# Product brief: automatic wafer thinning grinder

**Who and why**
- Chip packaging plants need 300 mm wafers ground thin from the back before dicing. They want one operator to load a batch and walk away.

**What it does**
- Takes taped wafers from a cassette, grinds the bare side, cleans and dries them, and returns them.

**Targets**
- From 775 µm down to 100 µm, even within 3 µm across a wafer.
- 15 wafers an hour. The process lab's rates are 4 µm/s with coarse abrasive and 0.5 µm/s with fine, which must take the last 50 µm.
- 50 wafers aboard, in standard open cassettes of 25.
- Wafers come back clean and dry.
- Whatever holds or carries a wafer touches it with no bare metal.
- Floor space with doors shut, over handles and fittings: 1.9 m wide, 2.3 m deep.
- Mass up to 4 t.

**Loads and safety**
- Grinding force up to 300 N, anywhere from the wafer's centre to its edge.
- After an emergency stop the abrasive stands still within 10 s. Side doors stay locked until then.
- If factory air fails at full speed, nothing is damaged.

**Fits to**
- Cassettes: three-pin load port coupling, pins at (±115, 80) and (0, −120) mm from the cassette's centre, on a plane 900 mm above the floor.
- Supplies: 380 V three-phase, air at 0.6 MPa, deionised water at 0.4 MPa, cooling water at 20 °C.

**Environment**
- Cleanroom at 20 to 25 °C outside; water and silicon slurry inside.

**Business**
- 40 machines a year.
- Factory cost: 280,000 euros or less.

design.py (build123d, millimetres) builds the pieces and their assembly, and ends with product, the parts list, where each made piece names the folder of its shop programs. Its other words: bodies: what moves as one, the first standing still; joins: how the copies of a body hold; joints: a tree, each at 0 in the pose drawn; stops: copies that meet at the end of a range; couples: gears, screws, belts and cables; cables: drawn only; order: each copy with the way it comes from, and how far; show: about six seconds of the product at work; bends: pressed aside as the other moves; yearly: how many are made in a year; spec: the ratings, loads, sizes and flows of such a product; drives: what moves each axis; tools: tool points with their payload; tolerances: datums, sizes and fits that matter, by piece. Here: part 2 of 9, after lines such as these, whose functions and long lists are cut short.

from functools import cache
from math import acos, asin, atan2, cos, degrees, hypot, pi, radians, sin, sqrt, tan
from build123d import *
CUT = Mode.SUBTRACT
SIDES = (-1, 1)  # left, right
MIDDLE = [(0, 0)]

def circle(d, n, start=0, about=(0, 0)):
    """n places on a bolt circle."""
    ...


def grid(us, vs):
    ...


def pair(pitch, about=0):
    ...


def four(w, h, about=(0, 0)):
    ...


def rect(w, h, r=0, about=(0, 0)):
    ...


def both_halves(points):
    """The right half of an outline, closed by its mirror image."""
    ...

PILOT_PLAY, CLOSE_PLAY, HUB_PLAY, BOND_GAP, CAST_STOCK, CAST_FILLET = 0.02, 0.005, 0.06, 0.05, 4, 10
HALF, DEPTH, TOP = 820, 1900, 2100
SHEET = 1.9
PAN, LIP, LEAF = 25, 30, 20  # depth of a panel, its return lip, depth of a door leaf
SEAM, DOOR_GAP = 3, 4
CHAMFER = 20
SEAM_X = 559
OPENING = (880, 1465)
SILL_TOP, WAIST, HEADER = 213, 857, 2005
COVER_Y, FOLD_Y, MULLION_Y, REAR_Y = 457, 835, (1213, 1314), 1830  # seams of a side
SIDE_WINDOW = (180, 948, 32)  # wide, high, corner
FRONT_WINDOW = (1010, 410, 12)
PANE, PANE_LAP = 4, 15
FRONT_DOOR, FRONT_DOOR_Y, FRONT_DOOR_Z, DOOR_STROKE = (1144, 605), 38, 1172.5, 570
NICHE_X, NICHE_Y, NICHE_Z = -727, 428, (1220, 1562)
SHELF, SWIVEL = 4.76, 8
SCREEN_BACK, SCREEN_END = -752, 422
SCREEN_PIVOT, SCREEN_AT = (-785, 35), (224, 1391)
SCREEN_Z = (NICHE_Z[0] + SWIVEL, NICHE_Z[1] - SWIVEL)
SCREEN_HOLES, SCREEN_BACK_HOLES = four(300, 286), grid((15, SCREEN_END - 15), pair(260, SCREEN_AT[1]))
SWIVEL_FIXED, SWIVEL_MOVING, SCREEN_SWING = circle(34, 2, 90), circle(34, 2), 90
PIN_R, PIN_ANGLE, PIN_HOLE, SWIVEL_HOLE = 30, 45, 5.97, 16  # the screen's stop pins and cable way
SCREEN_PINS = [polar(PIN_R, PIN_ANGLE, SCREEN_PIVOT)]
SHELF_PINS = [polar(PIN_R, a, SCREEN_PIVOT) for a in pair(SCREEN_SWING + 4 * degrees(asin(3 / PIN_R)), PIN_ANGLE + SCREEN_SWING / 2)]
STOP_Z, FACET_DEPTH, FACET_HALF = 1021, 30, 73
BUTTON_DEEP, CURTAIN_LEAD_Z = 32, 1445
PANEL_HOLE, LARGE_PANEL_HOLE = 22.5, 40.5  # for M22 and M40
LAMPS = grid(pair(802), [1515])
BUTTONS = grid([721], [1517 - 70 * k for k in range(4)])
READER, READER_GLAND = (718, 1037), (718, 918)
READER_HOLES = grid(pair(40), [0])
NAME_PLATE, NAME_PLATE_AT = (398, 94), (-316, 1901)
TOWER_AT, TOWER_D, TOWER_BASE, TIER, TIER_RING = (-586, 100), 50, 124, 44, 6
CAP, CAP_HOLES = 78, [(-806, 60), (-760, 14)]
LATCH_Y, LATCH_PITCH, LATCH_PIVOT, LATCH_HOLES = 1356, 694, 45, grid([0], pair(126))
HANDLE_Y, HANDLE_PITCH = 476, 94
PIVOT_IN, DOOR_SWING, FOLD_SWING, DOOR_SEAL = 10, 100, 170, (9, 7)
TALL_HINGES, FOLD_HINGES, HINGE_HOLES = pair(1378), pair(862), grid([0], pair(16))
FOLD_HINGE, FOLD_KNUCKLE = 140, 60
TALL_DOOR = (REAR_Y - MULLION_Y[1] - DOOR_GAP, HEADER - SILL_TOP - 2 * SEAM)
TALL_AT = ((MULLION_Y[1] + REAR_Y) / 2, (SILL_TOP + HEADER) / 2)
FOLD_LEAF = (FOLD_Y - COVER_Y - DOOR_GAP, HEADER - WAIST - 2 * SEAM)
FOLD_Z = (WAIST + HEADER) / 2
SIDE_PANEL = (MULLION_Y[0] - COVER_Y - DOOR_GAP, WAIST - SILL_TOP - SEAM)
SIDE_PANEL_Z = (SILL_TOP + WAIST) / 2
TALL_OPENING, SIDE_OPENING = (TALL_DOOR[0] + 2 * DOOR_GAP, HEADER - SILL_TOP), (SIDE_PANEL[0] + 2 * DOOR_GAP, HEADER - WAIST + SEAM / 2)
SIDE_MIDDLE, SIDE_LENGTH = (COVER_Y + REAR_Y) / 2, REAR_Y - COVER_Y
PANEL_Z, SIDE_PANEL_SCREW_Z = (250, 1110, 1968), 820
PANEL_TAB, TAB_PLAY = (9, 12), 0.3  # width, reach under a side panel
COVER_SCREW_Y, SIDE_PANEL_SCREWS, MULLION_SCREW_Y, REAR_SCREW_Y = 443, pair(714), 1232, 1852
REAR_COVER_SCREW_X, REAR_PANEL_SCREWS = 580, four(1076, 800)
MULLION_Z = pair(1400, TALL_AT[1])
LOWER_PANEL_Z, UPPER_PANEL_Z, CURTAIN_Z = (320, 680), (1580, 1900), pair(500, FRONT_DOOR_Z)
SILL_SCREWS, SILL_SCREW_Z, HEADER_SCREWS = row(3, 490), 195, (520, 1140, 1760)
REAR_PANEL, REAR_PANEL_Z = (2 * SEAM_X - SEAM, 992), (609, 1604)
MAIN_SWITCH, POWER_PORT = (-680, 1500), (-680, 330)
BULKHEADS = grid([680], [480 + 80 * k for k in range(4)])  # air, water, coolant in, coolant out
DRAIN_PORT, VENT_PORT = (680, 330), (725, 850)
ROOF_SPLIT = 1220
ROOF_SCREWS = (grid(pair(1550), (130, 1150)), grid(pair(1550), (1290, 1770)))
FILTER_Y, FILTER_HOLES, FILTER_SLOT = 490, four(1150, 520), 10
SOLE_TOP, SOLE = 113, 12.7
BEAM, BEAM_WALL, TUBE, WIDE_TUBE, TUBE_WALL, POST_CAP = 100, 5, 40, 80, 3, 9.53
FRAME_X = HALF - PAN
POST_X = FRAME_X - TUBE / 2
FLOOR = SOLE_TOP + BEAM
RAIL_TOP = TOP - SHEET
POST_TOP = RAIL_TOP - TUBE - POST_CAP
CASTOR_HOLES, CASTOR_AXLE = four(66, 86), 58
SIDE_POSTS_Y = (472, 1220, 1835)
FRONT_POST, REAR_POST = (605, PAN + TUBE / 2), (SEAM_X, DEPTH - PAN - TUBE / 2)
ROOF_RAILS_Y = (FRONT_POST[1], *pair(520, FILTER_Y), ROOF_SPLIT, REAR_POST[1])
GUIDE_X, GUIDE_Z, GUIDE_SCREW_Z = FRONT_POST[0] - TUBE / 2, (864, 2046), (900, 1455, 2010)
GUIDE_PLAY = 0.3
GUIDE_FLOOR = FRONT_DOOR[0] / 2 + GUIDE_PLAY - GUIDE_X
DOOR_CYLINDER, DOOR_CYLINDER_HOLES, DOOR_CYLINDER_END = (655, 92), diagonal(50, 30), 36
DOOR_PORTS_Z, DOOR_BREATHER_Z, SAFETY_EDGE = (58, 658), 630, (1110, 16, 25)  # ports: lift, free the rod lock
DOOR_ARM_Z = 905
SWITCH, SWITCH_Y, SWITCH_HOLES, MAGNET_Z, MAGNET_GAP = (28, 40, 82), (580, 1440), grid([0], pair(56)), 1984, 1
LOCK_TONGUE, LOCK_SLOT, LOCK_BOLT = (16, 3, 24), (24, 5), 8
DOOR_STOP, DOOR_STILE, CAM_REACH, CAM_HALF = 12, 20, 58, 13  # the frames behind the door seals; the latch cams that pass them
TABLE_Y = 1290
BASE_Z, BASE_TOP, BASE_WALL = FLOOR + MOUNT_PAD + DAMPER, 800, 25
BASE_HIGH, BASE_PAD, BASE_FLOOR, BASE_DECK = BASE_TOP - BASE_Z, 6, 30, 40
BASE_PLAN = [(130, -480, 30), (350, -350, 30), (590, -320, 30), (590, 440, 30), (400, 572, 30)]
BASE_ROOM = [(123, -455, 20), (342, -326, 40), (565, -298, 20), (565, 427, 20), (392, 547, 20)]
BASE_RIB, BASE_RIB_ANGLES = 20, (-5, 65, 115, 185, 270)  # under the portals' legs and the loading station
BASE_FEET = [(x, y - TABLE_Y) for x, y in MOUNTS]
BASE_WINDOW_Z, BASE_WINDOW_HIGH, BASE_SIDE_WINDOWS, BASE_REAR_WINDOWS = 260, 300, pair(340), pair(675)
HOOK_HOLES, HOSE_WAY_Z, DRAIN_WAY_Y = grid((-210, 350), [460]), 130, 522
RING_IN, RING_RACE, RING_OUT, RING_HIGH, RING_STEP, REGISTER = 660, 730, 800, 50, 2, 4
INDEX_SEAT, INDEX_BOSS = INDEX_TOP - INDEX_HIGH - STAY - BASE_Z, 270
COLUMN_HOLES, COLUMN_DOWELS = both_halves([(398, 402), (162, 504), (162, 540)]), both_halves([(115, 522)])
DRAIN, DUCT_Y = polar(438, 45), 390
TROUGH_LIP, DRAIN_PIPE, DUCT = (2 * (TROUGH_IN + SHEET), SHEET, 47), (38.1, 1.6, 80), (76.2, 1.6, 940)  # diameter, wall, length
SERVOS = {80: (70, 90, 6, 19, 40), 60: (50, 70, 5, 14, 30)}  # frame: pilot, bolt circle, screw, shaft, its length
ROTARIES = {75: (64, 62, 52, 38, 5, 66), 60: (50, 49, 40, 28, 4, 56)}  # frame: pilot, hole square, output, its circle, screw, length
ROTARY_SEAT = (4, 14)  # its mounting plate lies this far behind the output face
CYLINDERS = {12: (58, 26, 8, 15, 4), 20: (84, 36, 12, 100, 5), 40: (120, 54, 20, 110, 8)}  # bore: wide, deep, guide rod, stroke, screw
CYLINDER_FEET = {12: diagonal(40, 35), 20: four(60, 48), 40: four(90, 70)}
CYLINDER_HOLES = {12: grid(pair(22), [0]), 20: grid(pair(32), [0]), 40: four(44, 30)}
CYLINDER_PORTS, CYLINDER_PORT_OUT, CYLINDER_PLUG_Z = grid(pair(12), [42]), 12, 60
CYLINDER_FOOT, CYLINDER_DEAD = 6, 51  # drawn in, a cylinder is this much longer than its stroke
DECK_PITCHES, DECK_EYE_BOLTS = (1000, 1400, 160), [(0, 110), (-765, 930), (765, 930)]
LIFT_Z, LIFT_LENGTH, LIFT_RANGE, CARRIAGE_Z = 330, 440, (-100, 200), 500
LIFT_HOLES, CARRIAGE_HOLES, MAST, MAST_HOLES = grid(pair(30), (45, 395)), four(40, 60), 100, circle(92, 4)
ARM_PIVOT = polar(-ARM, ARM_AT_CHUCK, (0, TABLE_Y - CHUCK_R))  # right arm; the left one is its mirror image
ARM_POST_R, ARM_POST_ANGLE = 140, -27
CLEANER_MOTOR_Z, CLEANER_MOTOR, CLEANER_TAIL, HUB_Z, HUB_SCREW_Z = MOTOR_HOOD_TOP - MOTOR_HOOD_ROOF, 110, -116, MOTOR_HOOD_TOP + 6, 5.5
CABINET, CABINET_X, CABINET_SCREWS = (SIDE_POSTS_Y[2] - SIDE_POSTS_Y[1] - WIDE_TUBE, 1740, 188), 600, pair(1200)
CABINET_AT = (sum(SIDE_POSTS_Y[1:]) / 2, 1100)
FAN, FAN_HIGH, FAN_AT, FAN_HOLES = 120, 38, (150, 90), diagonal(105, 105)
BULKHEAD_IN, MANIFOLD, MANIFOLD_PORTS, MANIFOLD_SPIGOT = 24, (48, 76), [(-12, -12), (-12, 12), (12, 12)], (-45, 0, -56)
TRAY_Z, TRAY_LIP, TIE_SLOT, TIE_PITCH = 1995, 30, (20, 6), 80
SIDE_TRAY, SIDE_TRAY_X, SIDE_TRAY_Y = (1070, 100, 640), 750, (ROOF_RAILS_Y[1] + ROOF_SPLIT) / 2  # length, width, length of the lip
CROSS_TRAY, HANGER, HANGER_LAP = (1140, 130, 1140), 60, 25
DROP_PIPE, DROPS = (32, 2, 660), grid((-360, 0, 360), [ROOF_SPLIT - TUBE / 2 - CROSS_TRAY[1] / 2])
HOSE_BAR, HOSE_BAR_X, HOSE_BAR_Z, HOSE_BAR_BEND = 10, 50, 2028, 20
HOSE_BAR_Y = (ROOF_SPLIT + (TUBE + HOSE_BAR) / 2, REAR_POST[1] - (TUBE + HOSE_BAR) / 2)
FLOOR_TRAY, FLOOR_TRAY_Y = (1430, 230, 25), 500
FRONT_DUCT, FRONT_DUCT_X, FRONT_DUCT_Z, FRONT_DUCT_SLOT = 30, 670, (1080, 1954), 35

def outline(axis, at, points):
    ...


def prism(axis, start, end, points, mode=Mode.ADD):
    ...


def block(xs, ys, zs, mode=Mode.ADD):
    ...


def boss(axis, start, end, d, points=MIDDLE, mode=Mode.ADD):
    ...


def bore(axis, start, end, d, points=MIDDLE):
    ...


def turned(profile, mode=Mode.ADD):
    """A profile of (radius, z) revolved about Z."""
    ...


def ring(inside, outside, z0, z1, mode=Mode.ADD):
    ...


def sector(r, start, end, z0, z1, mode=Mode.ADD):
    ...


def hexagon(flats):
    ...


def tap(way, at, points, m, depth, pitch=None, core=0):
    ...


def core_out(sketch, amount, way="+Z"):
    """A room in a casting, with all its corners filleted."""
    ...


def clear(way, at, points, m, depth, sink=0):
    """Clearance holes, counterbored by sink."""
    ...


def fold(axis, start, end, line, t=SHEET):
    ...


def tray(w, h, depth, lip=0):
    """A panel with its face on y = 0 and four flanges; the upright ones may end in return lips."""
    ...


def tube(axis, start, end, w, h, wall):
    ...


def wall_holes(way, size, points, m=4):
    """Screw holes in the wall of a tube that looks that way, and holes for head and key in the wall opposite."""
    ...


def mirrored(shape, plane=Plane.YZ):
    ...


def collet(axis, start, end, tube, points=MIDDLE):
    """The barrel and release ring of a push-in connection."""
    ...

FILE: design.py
@cache
def make_side_post(k):
    """Front, middle or rear post of a side, drilled to serve either hand."""
    hinges = lambda y, z, heights: grid([y - DOOR_GAP / 2 - PIVOT_IN], [z + h + v for h in heights for _, v in HINGE_HOLES])
    holes = [grid([COVER_SCREW_Y], PANEL_Z) + grid([FOLD_Y + SIDE_PANEL_SCREWS[0]], [SIDE_PANEL_SCREW_Z]),
             grid([MULLION_SCREW_Y], MULLION_Z) + grid([FOLD_Y + SIDE_PANEL_SCREWS[1]], [SIDE_PANEL_SCREW_Z]) + hinges(MULLION_Y[0], FOLD_Z, FOLD_HINGES),
             grid([REAR_SCREW_Y], PANEL_Z) + hinges(REAR_Y, TALL_AT[1], TALL_HINGES)][k]
    with BuildPart() as part:
        tube("Z", 0, POST_TOP - FLOOR, TUBE, WIDE_TUBE, TUBE_WALL)
        wall_holes("+X", TUBE, [(s * (y - SIDE_POSTS_Y[k]), z - FLOOR) for y, z in holes for s in SIDES])
        if k:
            bore("Y", *pair(WIDE_TUBE), 5, grid([0], [CABINET_AT[1] + z - FLOOR for z in CABINET_SCREWS]))  # tapped M5
    return part.part


@cache
def make_front_post():
    with BuildPart() as part:
        tube("Z", 0, POST_TOP - FLOOR, TUBE, TUBE, TUBE_WALL)
        wall_holes("-Y", TUBE, grid([0], [z - FLOOR for z in PANEL_Z]))
        bore("X", *pair(TUBE), 4, grid([FRONT_DOOR_Y + LEAF / 2 - FRONT_POST[1]], [z - FLOOR for z in GUIDE_SCREW_Z]))  # tapped M4
    return part.part


@cache
def make_rear_post():
    with BuildPart() as part:
        tube("Z", 0, POST_TOP - SOLE_TOP, WIDE_TUBE, TUBE, TUBE_WALL)
        wall_holes("+Y", TUBE, grid(pair(2 * (REAR_COVER_SCREW_X - SEAM_X)), [z - SOLE_TOP for z in PANEL_Z]))
        bore("Y", 0, TUBE / 2, 4, [(x - SEAM_X * x / abs(x), z + v - SOLE_TOP) for z in REAR_PANEL_Z for x, v in REAR_PANEL_SCREWS])  # tapped M4
    return part.part


@cache
def make_post_cap(length):
    with BuildPart() as part:
        prism("Z", 0, POST_CAP, rect(TUBE, length, 4.5))
        bore("Z", 0, POST_CAP, 8)  # tapped M8
    return part.part


@cache
def make_deck_rail(k):
    """The front, middle or side rail."""
    length = (2 * FRONT_POST[0] - TUBE, 2 * POST_X - TUBE, SIDE_POSTS_Y[1] - SIDE_POSTS_Y[0] - WIDE_TUBE)[k]
    with BuildPart() as part:
        tube("X", *pair(length), TUBE, TUBE, TUBE_WALL)
        bore("Z", 0, TUBE / 2, 6, grid(pair(DECK_PITCHES[k]), [0]))  # tapped M6
    return part.part


def make_robot_post():
    with BuildPart() as part:
        tube("Z", 0, LIFT_Z + LIFT_LENGTH - FLOOR, BEAM, WIDE_TUBE, BEAM_WALL)
        bore("Y", -WIDE_TUBE / 2, 0, 6, [(x, LIFT_Z + z - FLOOR) for x, z in LIFT_HOLES])  # tapped M6
    return part.part


def make_top_rail(side):
    with BuildPart() as part:
        tube("Y", PAN, DEPTH - PAN, TUBE, TUBE, TUBE_WALL)
        wall_holes("+X" if side > 0 else "-X", TUBE, grid(HEADER_SCREWS, [0]))
        wall_holes("-Z", TUBE, grid([0], SIDE_POSTS_Y), 8)
        bore("Z", 0, TUBE / 2, 4, [(0, y) for x, y in ROOF_SCREWS[0] + ROOF_SCREWS[1] if x > 0])  # tapped M4
        bore("Z", -TUBE / 2, 0, 4, [(0, y + v) for y in SWITCH_Y for _, v in SWITCH_HOLES])  # tapped M4
    return part.part


@cache
def make_roof_rail():
    with BuildPart() as part:
        tube("X", *pair(2 * (FRAME_X - TUBE)), TUBE, TUBE, TUBE_WALL)
        wall_holes("-Z", TUBE, grid(pair(2 * FRONT_POST[0]) + pair(2 * REAR_POST[0]), [0]), 8)
        bore("Z", -TUBE / 2, 0, 6, [(x, 0) for x, y in FILTER_HOLES if y > 0])  # tapped M6
    return part.part


def tie_slots(length, rows):
    with BuildSketch() as slots:
        with Locations(*grid([0], rows)), GridLocations(TIE_PITCH, 0, 2 * int(length / TIE_PITCH / 2), 1):
            SlotOverall(*TIE_SLOT)
    extrude(slots.sketch, amount=SHEET, mode=CUT)


def roof_tray(length, wide, lip, high, hangers, drops=()):
    """A channel along x that is open from one side. Its back is on y = 0 and rises in hangers, each a place and a width."""
    edges = [-length, *[x for at, w in hangers for x in pair(w, at)], length]
    with BuildPart() as part:
        fold("X", *pair(length), [(0, high), (0, 0), (wide, 0), (wide, TRAY_LIP)])
        for start, end in zip(edges[::2], edges[1::2]):
            prism("Y", 0, SHEET, [(start, TRAY_LIP, 6), (end, TRAY_LIP, 6), (end, high), (start, high)], CUT)
        for side in SIDES * (lip < length):
            block((side * lip / 2, side * length), (wide - 6, wide), (0, TRAY_LIP), CUT)
        tie_slots(length, pair(wide - 50, wide / 2))
        for x, _ in drops:
            bore("Z", 0, SHEET, DROP_PIPE[0] - 2 * DROP_PIPE[1], [(x, wide / 2)])
    return part.part


@cache
def make_side_tray():
    ends = pair(ROOF_SPLIT - ROOF_RAILS_Y[1])
    return roof_tray(*SIDE_TRAY, RAIL_TOP - TUBE - TRAY_Z, [(ends[0], HANGER), (0, 2 * HANGER), (ends[1], HANGER)])


@cache
def make_cross_tray():
    return roof_tray(*CROSS_TRAY, RAIL_TOP - TUBE - TRAY_Z + HANGER_LAP, [(x, HANGER) for x in sorted(pair(1000) + pair(340))], DROPS)


@cache
def make_hose_bar():  # the lines that cross to the far spindle lie on it
    top = RAIL_TOP - TUBE + HANGER_LAP - HOSE_BAR_Z
    with BuildPart() as part:
        with BuildLine(Plane.YZ):
            FilletPolyline((HOSE_BAR_Y[0], top), (HOSE_BAR_Y[0], 0), (HOSE_BAR_Y[1], 0), (HOSE_BAR_Y[1], top), radius=HOSE_BAR_BEND)
        with BuildSketch(Plane.XY.offset(top)), Locations((0, HOSE_BAR_Y[0])):
            Circle(HOSE_BAR / 2)
        sweep()
    return part.part


def make_floor_tray():  # bridges the side beams
    length, wide, flange = FLOOR_TRAY
    with BuildPart() as part:
        fold("X", *pair(length), [(wide / 2, -flange), (wide / 2, SHEET), (-wide / 2, SHEET), (-wide / 2, -flange)])
        for end, edge in grid(SIDES, SIDES):
            block((end * (FRAME_X - BEAM - 5), end * length), (edge * (wide / 2 - 6), edge * wide), (-flange, SHEET), CUT)
        tie_slots(length, (-90, -30, 30, 90))
    return part.part


@cache
def make_front_duct():
    length = FRONT_DUCT_Z[1] - FRONT_DUCT_Z[0]
    with BuildPart() as part:
        prism("Z", *pair(length), rect(FRONT_DUCT, FRONT_DUCT, 0, (0, FRONT_DUCT / 2)))
        prism("Z", *pair(length), rect(FRONT_DUCT - 3, FRONT_DUCT - 3, 0, (0, FRONT_DUCT / 2)), CUT)
        with Locations(*[(0, FRONT_DUCT / 2 + 1, FRONT_DUCT_SLOT * k) for k in range(-11, 12)]):
            Box(FRONT_DUCT, FRONT_DUCT - 8, 14, mode=CUT)
    return part.part


@cache
def make_foot():
    with BuildPart() as part:
        turned([(0, 0), (57, 0), (57, 9, 3), (47, 12), (38, 32, 25), (14, 42), (0, 42)])
        prism("Z", 42, 52, hexagon(24))
        boss("Z", 52, 150, 20)
    return part.part


@cache
def make_castor_fork():
    with BuildPart() as part:
        prism("Z", -6, 0, rect(88, 108, 8))
        boss("Z", -17, -6, 70)
        for x in (-32, 27):
            prism("X", x, x + 5, [(-32, -12), (-16, -72, 12), (16, -72, 12), (32, -12)])
        block(pair(64), pair(64), (-17, -12))
        boss("X", -38, 38, 12, [(0, -CASTOR_AXLE)])
        for x in (-40, 32):
            prism("X", x, x + 8, [(y, z - CASTOR_AXLE) for y, z in hexagon(18)])
        clear("+Z", 0, CASTOR_HOLES, 8, 6)
    return part.part


@cache
def make_castor_wheel():
    with BuildPart() as part:
        turned([(6.05, -26), (39, -26, 5), (39, 26, 5), (6.05, 26)])
    return part.part


# ======== Skin. Corner covers, headers, niche and roof are drawn from the machine's datum.

FACET = Pos(CHAMFER / 2 - HALF, CHAMFER / 2, STOP_Z) * Rot(0, 0, -45) * Pos(0, FACET_DEPTH, 0)


def front_cover_blank():
    edge, seam = COVER_Y - DOOR_GAP / 2, -SEAM_X - SEAM / 2
    with BuildPart() as part:
        fold("Z", SOLE_TOP, RAIL_TOP, [(-FRAME_X, edge - 24), (-FRAME_X, edge), (-HALF, edge), (-HALF, CHAMFER), (CHAMFER - HALF, 0), (seam, 0), (seam, PAN)])
        bore("X", -FRAME_X - SHEET, -FRAME_X, 4, grid([COVER_SCREW_Y], PANEL_Z))  # tapped M4
        bore("X", seam - SHEET, seam, 4, grid([PAN / 2], LOWER_PANEL_Z + UPPER_PANEL_Z))  # tapped M4
        clear("+X", seam, grid([PAN / 2], CURTAIN_Z), 4, SHEET)
        clear("+X", seam, [(PAN / 2, CURTAIN_LEAD_Z)], 6, SHEET)
    return part.part


CORNER_BEND = CHAMFER + 2 * SHEET * tan(radians(22.5))  # from the corner to where front and side run flat
FACET_FLOOR = CHAMFER + FACET_DEPTH * sqrt(2) - SHEET
FACET_MOUTH = FACET_HALF + (FACET_FLOOR - CORNER_BEND) / sqrt(2)


def make_left_cover():
    notch = [(CORNER_BEND, -FACET_MOUTH), (FACET_FLOOR, -FACET_HALF), (FACET_FLOOR, FACET_HALF), (CORNER_BEND, FACET_MOUTH)]
    with BuildPart() as part:
        add(front_cover_blank())
        block((-HALF, NICHE_X), (0, NICHE_Y), NICHE_Z, CUT)
        block((-HALF, CORNER_BEND - HALF), (0, CORNER_BEND), pair(2 * FACET_MOUTH, STOP_Z), CUT)
        prism("Y", 0, SHEET, shifted(notch, (-HALF, STOP_Z)), CUT)
        prism("X", -HALF, SHEET - HALF, shifted(notch, (0, STOP_Z)), CUT)
    return part.part


def make_right_cover():
    with BuildPart() as part:
        add(mirrored(front_cover_blank()))
        bore("Y", 0, SHEET, PANEL_HOLE, BUTTONS)
        bore("Y", 0, SHEET, 12.5, [READER_GLAND])
        clear("-Y", 0, [(READER[0] + x, READER[1]) for x, _ in READER_HOLES], 4, SHEET)
    return part.part


@cache
def make_cover_strip():
    """Welded behind a corner cover's front flange, and screwed to the front post."""
    flange = -SEAM_X - SEAM / 2 - SHEET
    with BuildPart() as part:
        block((flange - 52, flange), pair(SHELF), (PANEL_Z[0] - 50, PANEL_Z[-1] + 50))
        bore("Y", *pair(SHELF), 4, grid([-FRONT_POST[0]], PANEL_Z))  # tapped M4
    return part.part


def make_stop_facet():
    """The sunk face of the emergency stop, welded in behind the corner."""
    wide, reach = 41.4, FACET_DEPTH - SHEET - 0.2
    slope = reach * sqrt(2)
    with BuildPart() as part:
        fold("X", -wide, wide, [(-reach, FACET_HALF + reach), (0, FACET_HALF), (0, -FACET_HALF), (-reach, -FACET_HALF - reach)])
        for up, side in grid(SIDES, SIDES):
            corner = outline("Z", 0, [(side * wide, 0), (side * wide, slope + 1), (side * (wide - reach - 1), slope + 1)])
            extrude(Pos(0, 0, up * FACET_HALF) * Rot(up * 135, 0, 0) * corner, amount=3, both=True, mode=CUT)
        bore("Y", 0, SHEET, PANEL_HOLE)
    return part.part


def inside_corner(x, y):
    """Outline of a plate that fits into the left front corner as far as x and y."""
    step = CHAMFER + SHEET * tan(radians(22.5))
    return [(SHEET - HALF, y, SHEET), (SHEET - HALF, step, SHEET), (step - HALF, SHEET, SHEET), (x, SHEET, SHEET), (x, y, SHEET)]


def swivel_holes(pattern, pins):
    bore("Z", 0, SHELF, PIN_HOLE, pins)
    bore("Z", 0, SHELF, SWIVEL_HOLE, [SCREEN_PIVOT])
    clear("+Z", SHELF, [(SCREEN_PIVOT[0] + x, SCREEN_PIVOT[1] + y) for x, y in pattern], 4, SHELF)


def make_niche_wall():
    with BuildPart() as part:
        fold("Z", NICHE_Z[0] - SHELF, NICHE_Z[1] + SHELF, [(SHEET - HALF, NICHE_Y), (NICHE_X, NICHE_Y), (NICHE_X, SHEET)])
    return part.part


@cache
def make_niche_shelf():
    with BuildPart() as part:
        prism("Z", 0, SHELF, inside_corner(NICHE_X, NICHE_Y))
        swivel_holes(SWIVEL_FIXED, SHELF_PINS)
    return part.part


def make_screen_housing():
    with BuildPart() as part:
        fold("Z", *SCREEN_Z, [(SCREEN_BACK, SCREEN_END - 24), (SCREEN_BACK, SCREEN_END), (-HALF, SCREEN_END), (-HALF, CHAMFER),
                              (CHAMFER - HALF, 0), (SCREEN_BACK, 0), (SCREEN_BACK, 24)])
        prism("X", -HALF, SHEET - HALF, rect(354, 272, 2, SCREEN_AT), CUT)
        clear("-X", -HALF, [(SCREEN_AT[0] + y, SCREEN_AT[1] + z) for y, z in SCREEN_HOLES], 4, SHEET)
        bore("X", SCREEN_BACK - SHEET, SCREEN_BACK, 4, SCREEN_BACK_HOLES)  # tapped M4
    return part.part


@cache
def make_screen_end():
    with BuildPart() as part:
        prism("Z", 0, SHELF, inside_corner(SCREEN_BACK - SHEET, SCREEN_END - SHEET))
        swivel_holes(SWIVEL_MOVING, SCREEN_PINS)
    return part.part


def make_screen_back():
    with BuildPart() as part:
        prism("X", 0, SHEET, rect(SCREEN_END - 10, SCREEN_Z[1] - SCREEN_Z[0], 3, (SCREEN_END / 2, SCREEN_AT[1])))
        clear("+X", SHEET, SCREEN_BACK_HOLES, 4, SHEET)
    return part.part


@cache
def make_swivel_base():
    with BuildPart() as part:
        ring(14, 44, 0, SWIVEL / 2)
        ring(14, 20, SWIVEL / 2, SWIVEL - 0.5)
        bore("Z", 0, SWIVEL / 2, 4, SWIVEL_FIXED)
    return part.part


@cache
def make_swivel_ring():
    with BuildPart() as part:
        ring(20.06, 44, SWIVEL / 2, SWIVEL)
        bore("Z", SWIVEL / 2, SWIVEL, 4, SWIVEL_MOVING)
    return part.part


def make_touch_screen():
    with BuildPart() as part:
        prism("Y", -7, 0, rect(385, 300, 8))
        chamfer(part.faces().sort_by(Axis.Y)[0].edges(), 2)
        block(pair(352), (0, 45), pair(270))
        block(pair(304), (-7, -5), pair(228), CUT)
        bore("Y", -5, 0, 4, SCREEN_HOLES)
    return part.part


def make_screen_glass():
    with BuildPart() as part:
        block(pair(304), (-6.5, -5), pair(228))
    return part.part


def front_panel(z0, z1, screws, lamps=()):
    with BuildPart() as part:
        tray(2 * SEAM_X - SEAM, z1 - z0, PAN)
        bore("X", -SEAM_X, SEAM_X, 4.5, grid([PAN / 2], [z - (z0 + z1) / 2 for z in screws]))
        for x, z in lamps:
            bore("Y", 0, SHEET, PANEL_HOLE, [(x, z - (z0 + z1) / 2)])
    return part.part


def make_lower_panel():
    return front_panel(SOLE_TOP, OPENING[0], LOWER_PANEL_Z)


def make_upper_panel():
    return front_panel(OPENING[1], TOP, UPPER_PANEL_Z, LAMPS)


@cache
def make_spacer(length, hole=4.3, d=10):
    with BuildPart() as part:
        ring(hole, d, 0, length)
    return part.part


def make_name_plate():
    with BuildPart() as part:
        prism("Y", -3, 0, rect(*NAME_PLATE, 10))
    return part.part


@cache
def make_sill():
    with BuildPart() as part:
        fold("X", *pair(SIDE_LENGTH), [(PAN, SILL_TOP - LIP), (PAN, SILL_TOP), (0, SILL_TOP), (0, SOLE_TOP), (PAN - 6, SOLE_TOP)])
        bore("Y", PAN - SHEET, PAN, 4, grid(SILL_SCREWS, [SILL_SCREW_Z]))  # tapped M4
        for side, x in grid(SIDES, pair(SIDE_PANEL[0] - SHEET, SIDE_MIDDLE - FOLD_Y)):  # for the tabs of the side panel of either hand
            block(pair(SHEET + 2 * TAB_PLAY, side * x), pair(PANEL_TAB[0] + TAB_PLAY, PAN / 2), (SILL_TOP - SHEET, SILL_TOP), CUT)
    return part.part


@cache
def make_left_header():
    """Its face runs on flat into the mullion; the weld is dressed flush."""
    mullion = (MULLION_Y[0] + DOOR_GAP / 2, MULLION_Y[1] - DOOR_GAP / 2)
    with BuildPart() as part:
        fold("Y", COVER_Y, REAR_Y, [(-FRAME_X, TOP - 28), (-FRAME_X, TOP), (-HALF, TOP), (-HALF, HEADER), (-FRAME_X, HEADER)])
        block((-HALF, -FRAME_X), mullion, (HEADER, HEADER + 2 * SHEET), CUT)
        block((-HALF, SHEET - HALF), mullion, (HEADER, HEADER + 2 * SHEET))
        for y in (mullion[0] - SHEET, mullion[1]):
            block((-HALF, -FRAME_X), (y, y + SHEET), (HEADER, HEADER + 5), CUT)  # bend relief
        bore("X", -FRAME_X - SHEET, -FRAME_X, 4, grid(HEADER_SCREWS, [RAIL_TOP - TUBE / 2]))  # tapped M4
    return part.part


def make_right_header():
    return mirrored(make_left_header())


@cache
def make_mullion():
    x = (MULLION_Y[1] - MULLION_Y[0] - DOOR_GAP) / 2
    with BuildPart() as part:
        fold("Z", *pair(HEADER - SILL_TOP), [(LIP - x, PAN), (-x, PAN), (-x, 0), (x, 0), (x, PAN), (x - LIP, PAN)])
        bore("Y", PAN - SHEET, PAN, 4, grid([sum(MULLION_Y) / 2 - MULLION_SCREW_Y], [z - TALL_AT[1] for z in MULLION_Z]))  # tapped M4
    return part.part


@cache
def make_side_panel():
    """Stands in the sill by two tabs; its two screws lie above the deck, behind the folding door."""
    (w, h), (wide, reach) = SIDE_PANEL, PANEL_TAB
    with BuildPart() as part:
        tray(w, h, PAN, LIP)
        for x in pair(w - SHEET):
            prism("X", *pair(SHEET, x), rect(wide, 2 * reach, -2, (PAN / 2, -h / 2)))
        bore("Y", PAN - SHEET, PAN, 4, grid(SIDE_PANEL_SCREWS, [SIDE_PANEL_SCREW_Z - SIDE_PANEL_Z]))  # tapped M4
    return part.part


def rear_cover_blank():
    edge, seam = REAR_Y + DOOR_GAP / 2, -SEAM_X - SEAM / 2
    with BuildPart() as part:
        fold("Z", SOLE_TOP, RAIL_TOP, [(seam - LIP, DEPTH - PAN), (seam, DEPTH - PAN), (seam, DEPTH), (-HALF, DEPTH), (-HALF, edge), (-FRAME_X, edge), (-FRAME_X, edge + LIP)])
        bore("X", -FRAME_X - SHEET, -FRAME_X, 4, grid([REAR_SCREW_Y], PANEL_Z))  # tapped M4
        bore("Y", DEPTH - PAN, DEPTH - PAN + SHEET, 4, grid([-REAR_COVER_SCREW_X], PANEL_Z))  # tapped M4
    return part.part


def make_power_cover():
    with BuildPart() as part:
        add(rear_cover_blank())
        bore("Y", DEPTH - SHEET, DEPTH, PANEL_HOLE, [MAIN_SWITCH])
        bore("Y", DEPTH - SHEET, DEPTH, LARGE_PANEL_HOLE, [POWER_PORT])
    return part.part


def make_utility_cover():
    with BuildPart() as part:
        add(mirrored(rear_cover_blank()))
        bore("Y", DEPTH - SHEET, DEPTH, PANEL_HOLE, BULKHEADS)
        bore("Y", DEPTH - SHEET, DEPTH, LARGE_PANEL_HOLE, [DRAIN_PORT, VENT_PORT])
    return part.part


@cache
def make_rear_panel():
    with BuildPart() as part:
        tray(*REAR_PANEL, PAN, LIP)
        clear("+Y", PAN, REAR_PANEL_SCREWS, 4, SHEET)
        bore("Y", 0, SHEET, 10, REAR_PANEL_SCREWS)
        with BuildSketch(Plane.XZ):
            with Locations((0, 300)), GridLocations(130, 20, 6, 6):
                SlotOverall(110, 6)
        extrude(amount=-SHEET, mode=CUT)
    return part.part


def make_front_roof():
    edge, seam = COVER_Y - DOOR_GAP / 2, SEAM_X + SEAM / 2
    with BuildPart() as part:
        prism("Z", 0, SHEET, both_halves([(seam, PAN + 1), (seam, 0), (HALF - CHAMFER, 0, 4), (HALF, CHAMFER, 4), (HALF, edge), (FRAME_X - 1, edge), (FRAME_X - 1, ROOF_SPLIT - 1)]))
        clear("+Z", SHEET, ROOF_SCREWS[0] + CAP_HOLES, 4, SHEET)
        bore("Z", 0, SHEET, PANEL_HOLE, [TOWER_AT])
        with BuildSketch():  # intake of the fan filter
            with Locations((0, FILTER_Y)), GridLocations(220, 24, 4, 14):
                SlotOverall(200, 10)
        extrude(amount=SHEET, mode=CUT)
    return part.part


def make_rear_roof():
    edge, seam = REAR_Y + DOOR_GAP / 2, SEAM_X + SEAM / 2
    with BuildPart() as part:
        prism("Z", 0, SHEET, both_halves([(FRAME_X - 1, ROOF_SPLIT + 1), (FRAME_X - 1, edge), (HALF, edge), (HALF, DEPTH, 4), (seam, DEPTH), (seam, DEPTH - PAN - 1)]))
        clear("+Z", SHEET, ROOF_SCREWS[1], 4, SHEET)
        bore("Z", 0, SHEET, DUCT[0] + 4, [(0, TABLE_Y + DUCT_Y)])
        with BuildSketch():  # outlet of the cabinet fan
            with Locations((-CABINET_X - 40, CABINET_AT[0] + FAN_AT[0])), GridLocations(0, 20, 1, 11):
                SlotOverall(200, 10)
        extrude(amount=SHEET, mode=CUT)
    return part.part


def make_corner_cap():
    with BuildPart() as part:
        prism("Z", 0, 13, [(-HALF, CAP, 3), (-HALF, CHAMFER, 3), (CHAMFER - HALF, 0, 3), (CAP - HALF, 0, 3), (CAP - HALF, CAP, 3)])
        chamfer(part.faces().sort_by(Axis.Z)[-1].edges(), 1)
        tap("-Z", 0, CAP_HOLES, 4, 8)
    return part.part


# ======== Doors

def make_front_door():
    with BuildPart() as part:
        tray(*FRONT_DOOR, LEAF)
        prism("Y", 0, SHEET, rect(*FRONT_WINDOW), CUT)
    return part.part


def make_safety_edge():
    """A hollow switching profile that hangs from z = 0."""
    length, wide, high = SAFETY_EDGE
    with BuildPart() as part:
        prism("X", *pair(length), both_halves([(wide / 2, 0), (wide / 2, -high, 7)]))
        prism("X", *pair(length), both_halves([(wide / 2 - 2, -6), (wide / 2 - 2, 2 - high, 5)]), CUT)
    return part.part


@cache
def make_pane(w, h):
    with BuildPart() as part:
        prism("Y", SHEET, SHEET + PANE, rect(w + 2 * PANE_LAP, h + 2 * PANE_LAP, 10))
    return part.part


GUIDE_GRIP = 6


@cache
def make_door_guide():
    """A channel with its back on x = 0."""
    ends = pair(GUIDE_Z[1] - GUIDE_Z[0])
    with BuildPart() as part:
        block((SEAM_X + 2 - GUIDE_X, 0), pair(32), ends)
        block((-TUBE, GUIDE_FLOOR), pair(LEAF + 2 * GUIDE_PLAY), ends, CUT)
        clear("-X", GUIDE_FLOOR, grid([0], [z - sum(GUIDE_Z) / 2 for z in GUIDE_SCREW_Z]), 4, -GUIDE_FLOOR, -GUIDE_FLOOR - GUIDE_GRIP)
    return part.part


@cache
def make_door_arm():
    """Welded into the door, it reaches round the post to the cylinder's rod."""
    x, y = DOOR_CYLINDER
    with BuildPart() as part:
        prism("Z", *pair(POST_CAP), [(480, FRONT_DOOR_Y + SHEET), (550, FRONT_DOOR_Y + SHEET), (550, y - 18, 8), (x + 18, y - 18, 8), (x + 18, y + 18, 8), (540, y + 18, 20), (480, y - 30, 20)])
        clear("+Z", POST_CAP / 2, [DOOR_CYLINDER], 6, POST_CAP)
    return part.part


@cache
def make_door_cylinder():
    """Air only lifts the door, which sinks by its own 100 N against a throttle; without air the lock grips the rod."""
    with BuildPart() as part:
        prism("Z", 0, 8, rect(66, 46, 4))
        boss("Z", 8, 620, 30)
        for ends in ((8, 70), (620, 670)):  # end cap, rod lock
            prism("Z", *ends, rect(DOOR_CYLINDER_END, DOOR_CYLINDER_END, 3))
        collet("X", DOOR_CYLINDER_END / 2, DOOR_CYLINDER_END / 2 + CYLINDER_PORT_OUT, 4, grid([0], DOOR_PORTS_Z))
        boss("X", 0, DOOR_CYLINDER_END / 2 + 4, 12, [(0, DOOR_BREATHER_Z)])
        bore("Z", 20, 40 + DOOR_STROKE, 25)
        bore("Z", 20, 670, 12.06)
        clear("+Z", 8, DOOR_CYLINDER_HOLES, 6, 8)
    return part.part


@cache
def make_door_rod():
    top = DOOR_ARM_Z - POST_CAP / 2 - FLOOR
    with BuildPart() as part:
        boss("Z", 20, 40, 24.94)
        boss("Z", 40, top, 12)
        bore("Z", top - 14, top, 6)
    return part.part


def hinge_notches(w, heights):
    for z in heights:
        block((-w / 2, 2 * SHEET - w / 2), (0, LEAF), pair(32, z), CUT)


@cache
def make_tall_door():
    with BuildPart() as part:
        tray(*TALL_DOOR, LEAF)
        hinge_notches(TALL_DOOR[0], TALL_HINGES)
        for z in pair(LATCH_PITCH):
            prism("Y", 0, SHEET, rect(23, 113, 2, (TALL_AT[0] - LATCH_Y, z)), CUT)
            clear("-Y", 0, [(TALL_AT[0] - LATCH_Y, z + v) for _, v in LATCH_HOLES], 4, SHEET)
    return part.part


@cache
def make_fold_leaf(hinged):
    w, h, corner = SIDE_WINDOW
    with BuildPart() as part:
        tray(*FOLD_LEAF, LEAF)
        prism("Y", 0, SHEET, both_halves([(w / 2 - corner, -h / 2, 8), (w / 2, corner - h / 2, 8), (w / 2, h / 2 - corner, 8), (w / 2 - corner, h / 2, 8)]), CUT)
        if hinged:
            hinge_notches(FOLD_LEAF[0], FOLD_HINGES)
        else:
            clear("-Y", 0, grid([(COVER_Y + FOLD_Y) / 2 - HANDLE_Y], pair(HANDLE_PITCH)), 4, SHEET)
    return part.part


@cache
def make_door_seal(w, h, hinges):
    """Lines an opening, trimmed at the hinges; the edge of the shut leaf sinks into its middle."""
    wide, thick = DOOR_SEAL
    with BuildPart() as part:
        block(pair(w), (PAN - thick, PAN), pair(h))
        block(pair(w - 2 * wide), (0, PAN), pair(h - 2 * wide), CUT)
        for z in hinges:
            block((wide - 2 - w / 2, 0), (0, PAN), pair(60, z), CUT)
    return part.part


def door_frame(w, h, middle, posts):
    """Welded flush between two posts, so that the seal of the opening about y = middle has a seat all round."""
    rear, front = middle - posts[1] + WIDE_TUBE / 2, middle - posts[0] - WIDE_TUBE / 2
    start, end = rear + DOOR_STILE, min(front - DOOR_STILE, w / 2 - DOOR_STOP)
    block((rear, front), (0, SHELF), pair(h))
    prism("Y", 0, SHELF, rect(end - start, h - 2 * DOOR_STOP, 10, ((start + end) / 2, 0)), CUT)


@cache
def make_tall_door_frame():
    reach, above, below = CAM_REACH + 4, CAM_HALF + 4, CAM_REACH - 4
    with BuildPart() as part:
        door_frame(*TALL_OPENING, TALL_AT[0], SIDE_POSTS_Y[1:])
        for z in pair(LATCH_PITCH, LATCH_PIVOT):  # the cams swing in here, behind the mullion
            prism("Y", 0, SHELF, rect(2 * reach, above + below, 6, (TALL_AT[0] - LATCH_Y, z + (above - below) / 2)), CUT)
    return part.part


@cache
def make_side_door_frame():
    with BuildPart() as part:
        door_frame(*SIDE_OPENING, FOLD_Y, SIDE_POSTS_Y[:2])
    return part.part


@cache
def make_hinge_post():
    """Fixed half of a concealed hinge; the lug on its pin limits the swing."""
    with BuildPart() as part:
        prism("Z", -15, 15, [(-6, -6, 5.9), (6, -6, 5.9), (6, PAN - PIVOT_IN), (-6, PAN - PIVOT_IN)])
        boss("Z", -27, 27, 6)
        sector(5, 0, 40, 15, 21)
        bore("Y", 6, PAN - PIVOT_IN, 4, HINGE_HOLES)
    return part.part


@cache
def make_hinge_leaf():
    with BuildPart() as part:
        prism("Z", -27, 27, [(-6, SHEET - PIVOT_IN, 2), (25, SHEET - PIVOT_IN), (25, -2), (6, 6, 4), (-6, 6, 5)])
        block((-7, 10), pair(20), pair(30.2), CUT)
        bore("Z", -27, 27, 6.06)
        sector(5.2, 0, 40 + DOOR_SWING, 15, 21.2, CUT)
    return part.part


@cache
def make_fold_hinge_pin():
    with BuildPart() as part:
        block((-DOOR_GAP / 2, -0.1), (-18, 0), pair(FOLD_HINGE))
        bore("Z", *pair(FOLD_HINGE), 8.2)
        boss("Z", *pair(FOLD_KNUCKLE), 8)
        block((-DOOR_GAP / 2, -0.1), (-18, 0), pair(FOLD_KNUCKLE))
        boss("Z", *pair(FOLD_HINGE), 4)
        sector(3.2, 0, 40, FOLD_KNUCKLE / 2, FOLD_KNUCKLE / 2 + 6)
    return part.part


@cache
def make_fold_hinge_leaf():
    with BuildPart() as part:
        block((0.1, DOOR_GAP / 2), (-18, 0), pair(FOLD_HINGE))
        boss("Z", *pair(FOLD_HINGE), 8)
        bore("Z", *pair(FOLD_KNUCKLE + 0.2), 8.2)
        bore("Z", *pair(FOLD_HINGE), 4.06)
        sector(3.3, -FOLD_SWING, 40, FOLD_KNUCKLE / 2, FOLD_KNUCKLE / 2 + 6.2, CUT)
    return part.part


@cache
def make_latch_body():
    """Drawn about its pivot, with z out of the door."""
    with BuildPart() as part:
        prism("Z", 0, 7, rect(32, 140, 12, (0, -LATCH_PIVOT)))
        prism("Z", -14, 0, rect(22, 112, 3, (0, -LATCH_PIVOT)))
        boss("Z", -PAN, -14, 20)
        bore("Z", -PAN, 7, 10.06)
        sector(8.2, -90, 30, -PAN, -20.8, CUT)
        bore("Z", 0, 5, 4, [(x, y - LATCH_PIVOT) for x, y in LATCH_HOLES])
    return part.part


@cache
def make_latch_lever():
    with BuildPart() as part:
        prism("Z", 7, 12, rect(18, 118, 8, (0, -LATCH_PIVOT)))
        boss("Z", -PAN, 7, 10)
        sector(8, 0, 30, -PAN, -21)
        block(pair(6), pair(6), (-PAN - 2.8, -PAN))
        bore("Z", -PAN - 3, 7 - PAN, 4)
    return part.part


@cache
def make_latch_cam():
    """Its tongue has ramps that draw the door onto its seal."""
    with BuildPart() as part:
        prism("Z", -PAN - 3, -PAN, [(-10, -9, 6), (14, -9), (20, -4), (20, 4), (14, 9), (-10, 9, 6)])
        prism("X", 20, CAM_REACH, both_halves([(4, -PAN), (CAM_HALF, -PAN - 3.5), (CAM_HALF, -PAN - 6.5), (4, -PAN - 3)]))
        block(pair(6), pair(6), (-PAN - 3, -PAN), CUT)
    return part.part


@cache
def make_door_handle():
    with BuildPart() as part:
        prism("X", -9, 9, [(0, -56), (0, -38), (-17, -38, 5), (-17, 38, 5), (0, 38), (0, 56), (-26, 56, 12), (-26, -56, 12)])
        bore("Y", -10, 0, 4, grid([0], pair(HANDLE_PITCH)))
    return part.part


@cache
def make_door_switch():
    """A spring shoots its bolt through the door's tongue, and only current draws it back."""
    with BuildPart() as part:
        prism("Z", -6, 0, rect(SWITCH[0], 72, 4))
        prism("Z", -SWITCH[2], 0, rect(*SWITCH[:2], 2))
        clear("+Z", 0, SWITCH_HOLES, 4, 6)
        prism("X", *pair(SWITCH[0]), rect(*LOCK_SLOT, 1, (0, MAGNET_Z - RAIL_TOP + TUBE)), CUT)
    return part.part


@cache
def make_door_magnet():
    face, (wide, thick, reach) = HALF - POST_X - SWITCH[0] / 2 - MAGNET_GAP, LOCK_TONGUE
    with BuildPart() as part:
        block(pair(SWITCH[1]), (SHEET, face), pair(14))
        prism("Z", *pair(thick), both_halves([(wide / 2, face), (wide / 2, face + reach, -3)]))
        bore("Z", *pair(thick), LOCK_BOLT, [(0, HALF - POST_X)])
    return part.part


# ======== Controls on the skin. Those for a 22 mm hole stand on z = 0 with their thread below.

@cache
def make_light_curtain():
    """Its back is on x = 0."""
    with BuildPart() as part:
        prism("Z", *pair(OPENING[1] - OPENING[0] - 2), rect(16, 28, 2, (-8, 0)))
        block((-16, -14), pair(18), pair(555), CUT)
        bore("X", -10, 0, 4, grid([0], [z - FRONT_DOOR_Z for z in CURTAIN_Z]))
    return part.part


@cache
def make_curtain_lens():
    with BuildPart() as part:
        block((-16, -14), pair(18), pair(555))
    return part.part


@cache
def make_button_body():
    with BuildPart() as part:
        turned([(0, -BUTTON_DEEP), (9, -BUTTON_DEEP), (9, -14), (11, -14), (11, 0), (13, 0), (13, 2), (11, 4), (8, 4), (8, 1), (0, 1)])
    return part.part


@cache
def make_button_lens():
    with BuildPart() as part:
        turned([(0, 1), (8, 1), (8, 6, 2), (0, 6)])
    return part.part


@cache
def make_legend_plate():
    with BuildPart() as part:
        prism("Y", -0.8, 0, rect(28, 16, 2))
    return part.part

def make_stop_guard():
    with BuildPart() as part:
        turned([(0, -45), (10, -45), (10, -14), (11, -14), (11, 0), (34, 0), (37, 26), (34.5, 26), (32, 3), (14, 3), (14, 14), (0, 14)])
    return part.part


def make_stop_button():
    with BuildPart() as part:
        turned([(0, 14), (11, 14), (11, 19), (20, 19), (20, 29, 5), (0, 31)])
    return part.part


def make_tower_base():
    with BuildPart() as part:
        turned([(0, -14), (11, -14), (11, 0), (17, 0), (17, 6), (13, 9), (13, 68), (21, 72), (21, 96), (TOWER_D / 2, 100), (TOWER_D / 2, TOWER_BASE), (0, TOWER_BASE)])
        boss("Y", -15, 15, 32, [(0, 48)])  # folding knuckle
    return part.part


@cache
def make_tower_tier(height):
    with BuildPart() as part:
        boss("Z", 0, height, TOWER_D)
    return part.part


def make_reader_cup():
    with BuildPart() as part:
        prism("Y", -24, 0, rect(72, 56, 24))
        prism("Y", -24, -8, rect(64, 48, 20), CUT)
        bore("Y", -7, 0, 4, READER_HOLES)
    return part.part


def make_code_reader():
    head = [(-8, 64, 48, 0), (-26, 64, 48, 0), (-50, 58, 42, 4), (-72, 42, 26, 2), (-88, 26, 12, 4), (-108, 16, 8, 10)]  # y, wide, high, z
    grip = [(-4, 30, 34, -56), (-45, 30, 36, -76), (-75, 26, 28, -88), (-90, 12, 12, -93)]  # z, wide, deep, y
    with BuildPart() as part:
        loft([outline("Y", y, rect(w, h, h * 5 / 12, (0, z))) for y, w, h, z in head], ruled=True)
        loft([outline("Z", z, rect(w, d, w * 0.4, (0, y))) for z, w, d, y in grip])
    return part.part


@cache
def make_gland(m):
    with BuildPart() as part:
        turned([(m / 4, -10), (m / 2, -10), (m / 2, 0), (0.6 * m, 0), (0.6 * m, 8 + 0.7 * m, m / 4), (m / 4, 8 + 0.7 * m)])
        prism("Z", 0, 5, hexagon(1.2 * m + 3))
        bore("Z", 0, 5, m / 2)
    return part.part


@cache
def make_bulkhead(m, passage):
    with BuildPart() as part:
        boss("Z", -BULKHEAD_IN, 0, m)
        prism("Z", 0, 20, hexagon(m + 6))
        bore("Z", -BULKHEAD_IN, 20, passage)
    return part.part


def make_drain_manifold():
    (wide, length), (reach, _, z) = MANIFOLD, MANIFOLD_SPIGOT
    with BuildPart() as part:
        turned([(0, 0), (15.95, 0), (15.95, 20, -1), (0, 20)])
        prism("Z", -length, 0, rect(wide, wide, 8))
        boss("X", reach, 0, DRAIN_PIPE[0], [(0, z)])
        bore("Z", 12 - length, 20, 28)
        bore("X", reach, 0, 28, [(0, z)])
        bore("Z", -length, 30 - length, 16, MANIFOLD_PORTS)
    return part.part


def make_power_inlet():
    with BuildPart() as part:
        turned([(0, -BULKHEAD_IN), (20, -BULKHEAD_IN, -1), (20, 36, -1), (0, 36)])
        prism("Z", 0, 5, hexagon(50))
        bore("Z", 10, 36, 34)
        boss("Z", 10, 28, 3.6, circle(20, 5))
    return part.part


def make_main_switch():
    with BuildPart() as part:
        block(pair(64), pair(72), (-SHEET - 66, -SHEET))
        bore("Z", -16, 0, 22)
    return part.part


def make_switch_knob():
    with BuildPart() as part:
        boss("Z", -14, 0, 22)
        prism("Z", 0, 6, rect(66, 66, 6))
        boss("Z", 6, 16, 50)
        prism("Z", 16, 34, rect(56, 14, 5))
    return part.part



def shifted(points, about):
    return [(about[0] + u, about[1] + v) for u, v in points]


def plan_of(place, points):
    """Where points of a placed part lie in plan."""
    return [tuple((place * Pos(*p)).position)[:2] for p in points]


def servo_holes(frame):
    return circle(SERVOS[frame][1], 4, 45)


@cache
def make_servo_case(frame, length):
    """Its flange face is z = 0, its shaft points up."""
    pilot, _, m, shaft, _ = SERVOS[frame]
    with BuildPart() as part:
        prism("Z", 24 - length, 0, rect(frame, frame, 6))
        bore("Z", -length, -8, 3 * m, servo_holes(frame))
        for x, y in four(frame, frame):
            block(pair(frame / 4, x), pair(frame / 4, y), (-length, -8), CUT)
        boss("Z", -length, 24 - length, frame - 12)  # encoder
        boss("Z", 0, 3, pilot - 0.04)
        bore("Z", -70, -20, frame / 2 + 0.5)
        bore("Z", -80, 3, shaft + 0.06)
        clear("+Z", 0, servo_holes(frame), m, 8)
    return part.part


@cache
def make_servo_shaft(frame):
    shaft, reach = SERVOS[frame][3:]
    with BuildPart() as part:
        boss("Z", -79.9, reach, shaft)
        boss("Z", -69.95, -20.05, frame / 2)
        block((shaft / 2 - 1, shaft), pair(shaft), (10, reach), CUT)  # flat for the set screw
    return part.part


@cache
def make_hollow_case():
    with BuildPart() as part:
        add(make_servo_case(60, CLEANER_MOTOR))
        bore("Z", -CLEANER_MOTOR, 0, 10.06)
    return part.part


@cache
def make_hollow_shaft():
    with BuildPart() as part:
        add(make_servo_shaft(60))
        boss("Z", CLEANER_TAIL, 0, 10)
        tap("-Z", CLEANER_TAIL, MIDDLE, 5, 6, core=SERVOS[60][4] - CLEANER_TAIL)
    return part.part


def rotary_holes(frame):
    return four(ROTARIES[frame][1], ROTARIES[frame][1])


def output_holes(frame):
    return circle(ROTARIES[frame][3], 4, 45)


@cache
def make_rotary_case(frame):
    """Hollow strain wave servo; its output face is z = 0."""
    pilot, _, out, _, m, length = ROTARIES[frame]
    seat = -ROTARY_SEAT[1]
    with BuildPart() as part:
        boss("Z", -length, seat, frame - 2)
        prism("Z", seat - 8, seat, rect(frame, frame, 4))
        boss("Z", seat, -5, pilot - 0.04)
        bore("Z", -30, 0, out + 0.06)
        bore("Z", -30, -22, out + 6.06)
        bore("Z", -length, 0, 10)
        clear("+Z", seat, rotary_holes(frame), m, 8)
    return part.part


@cache
def make_rotary_output(frame):
    _, _, out, _, m, _ = ROTARIES[frame]
    with BuildPart() as part:
        turned([(5, 0), (5, -29.95), (out / 2 + 3, -29.95), (out / 2 + 3, -22.05), (out / 2, -22.05), (out / 2, 0)])
        bore("Z", -10, 0, m, output_holes(frame))
    return part.part


def rotary_seat(axis, start, end, frame, about=(0, 0)):
    """Pilot bore and tapped holes for a strain wave servo."""
    bore(axis, start, end, ROTARIES[frame][0], [about])
    bore(axis, start, end, ROTARIES[frame][4], shifted(rotary_holes(frame), about))


def cylinder_length(size):
    return CYLINDERS[size][3] + CYLINDER_DEAD


@cache
def make_cylinder_case(size, air=True):
    """Guided cylinder, standing on its foot."""
    wide, deep, guide, stroke, m = CYLINDERS[size]
    top = cylinder_length(size) - 12
    with BuildPart() as part:
        prism("Z", 0, CYLINDER_FOOT, rect(wide, 2 * CYLINDER_FEET[size][-1][1] + 2 * m + 1, 3))
        prism("Z", CYLINDER_FOOT, top, rect(wide, deep, 3))
        bore("Z", 10, 22 + stroke, size)
        bore("Z", 10, top, size / 2 + 0.06)
        bore("Z", 7, top, guide + 0.06, grid(pair(wide - guide - 10), [0]))
        clear("+Z", CYLINDER_FOOT, CYLINDER_FEET[size], m, CYLINDER_FOOT)
        if air:
            collet("Y", -deep / 2, -deep / 2 - CYLINDER_PORT_OUT, 4, CYLINDER_PORTS)
        else:
            boss("X", wide / 2, wide / 2 + CYLINDER_PORT_OUT, 12, [(0, CYLINDER_PLUG_Z)])  # M12 plug
            bore("X", wide / 2, wide / 2 + CYLINDER_PORT_OUT, 5, [(0, CYLINDER_PLUG_Z)])
    return part.part


@cache
def make_cylinder_slide(size):
    wide, deep, guide, _, m = CYLINDERS[size]
    top = cylinder_length(size)
    with BuildPart() as part:
        prism("Z", top - 10, top, rect(wide - 2, deep - 4, 3))
        boss("Z", 22, top - 10, size / 2)
        boss("Z", 10, 22, size - 0.06)
        boss("Z", 8, top - 10, guide, grid(pair(wide - guide - 10), [0]))
        bore("Z", top - 10, top, m, CYLINDER_HOLES[size])
    return part.part


# ======== Base and index table

def arm_post(side):
    """The foot of a transfer arm's lift, with x pointing away from the arm's pivot."""
    return Pos(side * ARM_PIVOT[0], ARM_PIVOT[1]) * Rot(0, 0, 90 - side * (90 - ARM_POST_ANGLE)) * Pos(ARM_POST_R, 0)


def base_casting():
    deck, top = BASE_HIGH - BASE_DECK, BASE_HIGH + CAST_STOCK
    window = lambda wide, at: rect(wide, BASE_WINDOW_HIGH, 40, (at, BASE_WINDOW_Z))
    with BuildSketch(Plane.XY.offset(BASE_FLOOR)) as bays:
        add(outline("Z", 0, both_halves(BASE_ROOM)))
        Circle(RING_IN / 2 + BASE_WALL, mode=CUT)
        for angle in BASE_RIB_ANGLES:
            Rectangle(RING_OUT, BASE_RIB, angle, (Align.MIN, Align.CENTER), CUT)
    with BuildPart() as part:
        prism("Z", BASE_PAD, top, both_halves(BASE_PLAN))
        fillet(part.edges().group_by(Axis.Z)[0], BASE_PAD)
        for at in BASE_FEET:
            prism("Z", -CAST_STOCK, BASE_PAD, rect(110, 64, 28, at))
        core_out(bays.sketch, deck - BASE_FLOOR)
        turned([(0, top), (0, INDEX_SEAT + CAST_STOCK), (INDEX_BOSS / 2, INDEX_SEAT + CAST_STOCK), (INDEX_BOSS / 2, BASE_FLOOR, CAST_FILLET),
                (RING_IN / 2, BASE_FLOOR, CAST_FILLET), (RING_IN / 2, top)], CUT)  # the well in which the chuck drives swing
        turned([(0, 0), (105, 0), (105, INDEX_SEAT - 35, 20), (40, INDEX_SEAT - 35, 5), (40, top), (0, top)], CUT)
        for side, y in grid(SIDES, BASE_SIDE_WINDOWS):
            prism("X", side * 150, side * 600, window(170, y), CUT)
        for front, rear in zip(BASE_FEET[::2], BASE_REAR_WINDOWS):
            prism("Y", -500, -320, window(130, front[0]), CUT)
            prism("Y", 530, 600, window(130, rear), CUT)
        prism("Y", 200, 600, window(260, 0), CUT)
        bore("X", *pair(INDEX_BOSS), 90, [(0, HOSE_WAY_Z)])  # looms to the table
        for side in SIDES:
            bore("X", side * 550, side * 600, 60, HOOK_HOLES)  # lifting hooks
        bore("Z", deck, top, 50, [DRAIN])
        bore("X", 380, 520, 50, [(DRAIN_WAY_Y, HOSE_WAY_Z)])  # drain hose
    return part.part


BASE_DOWELS = both_halves(plan_of(Rot(0, 0, -60), COLUMN_DOWELS))
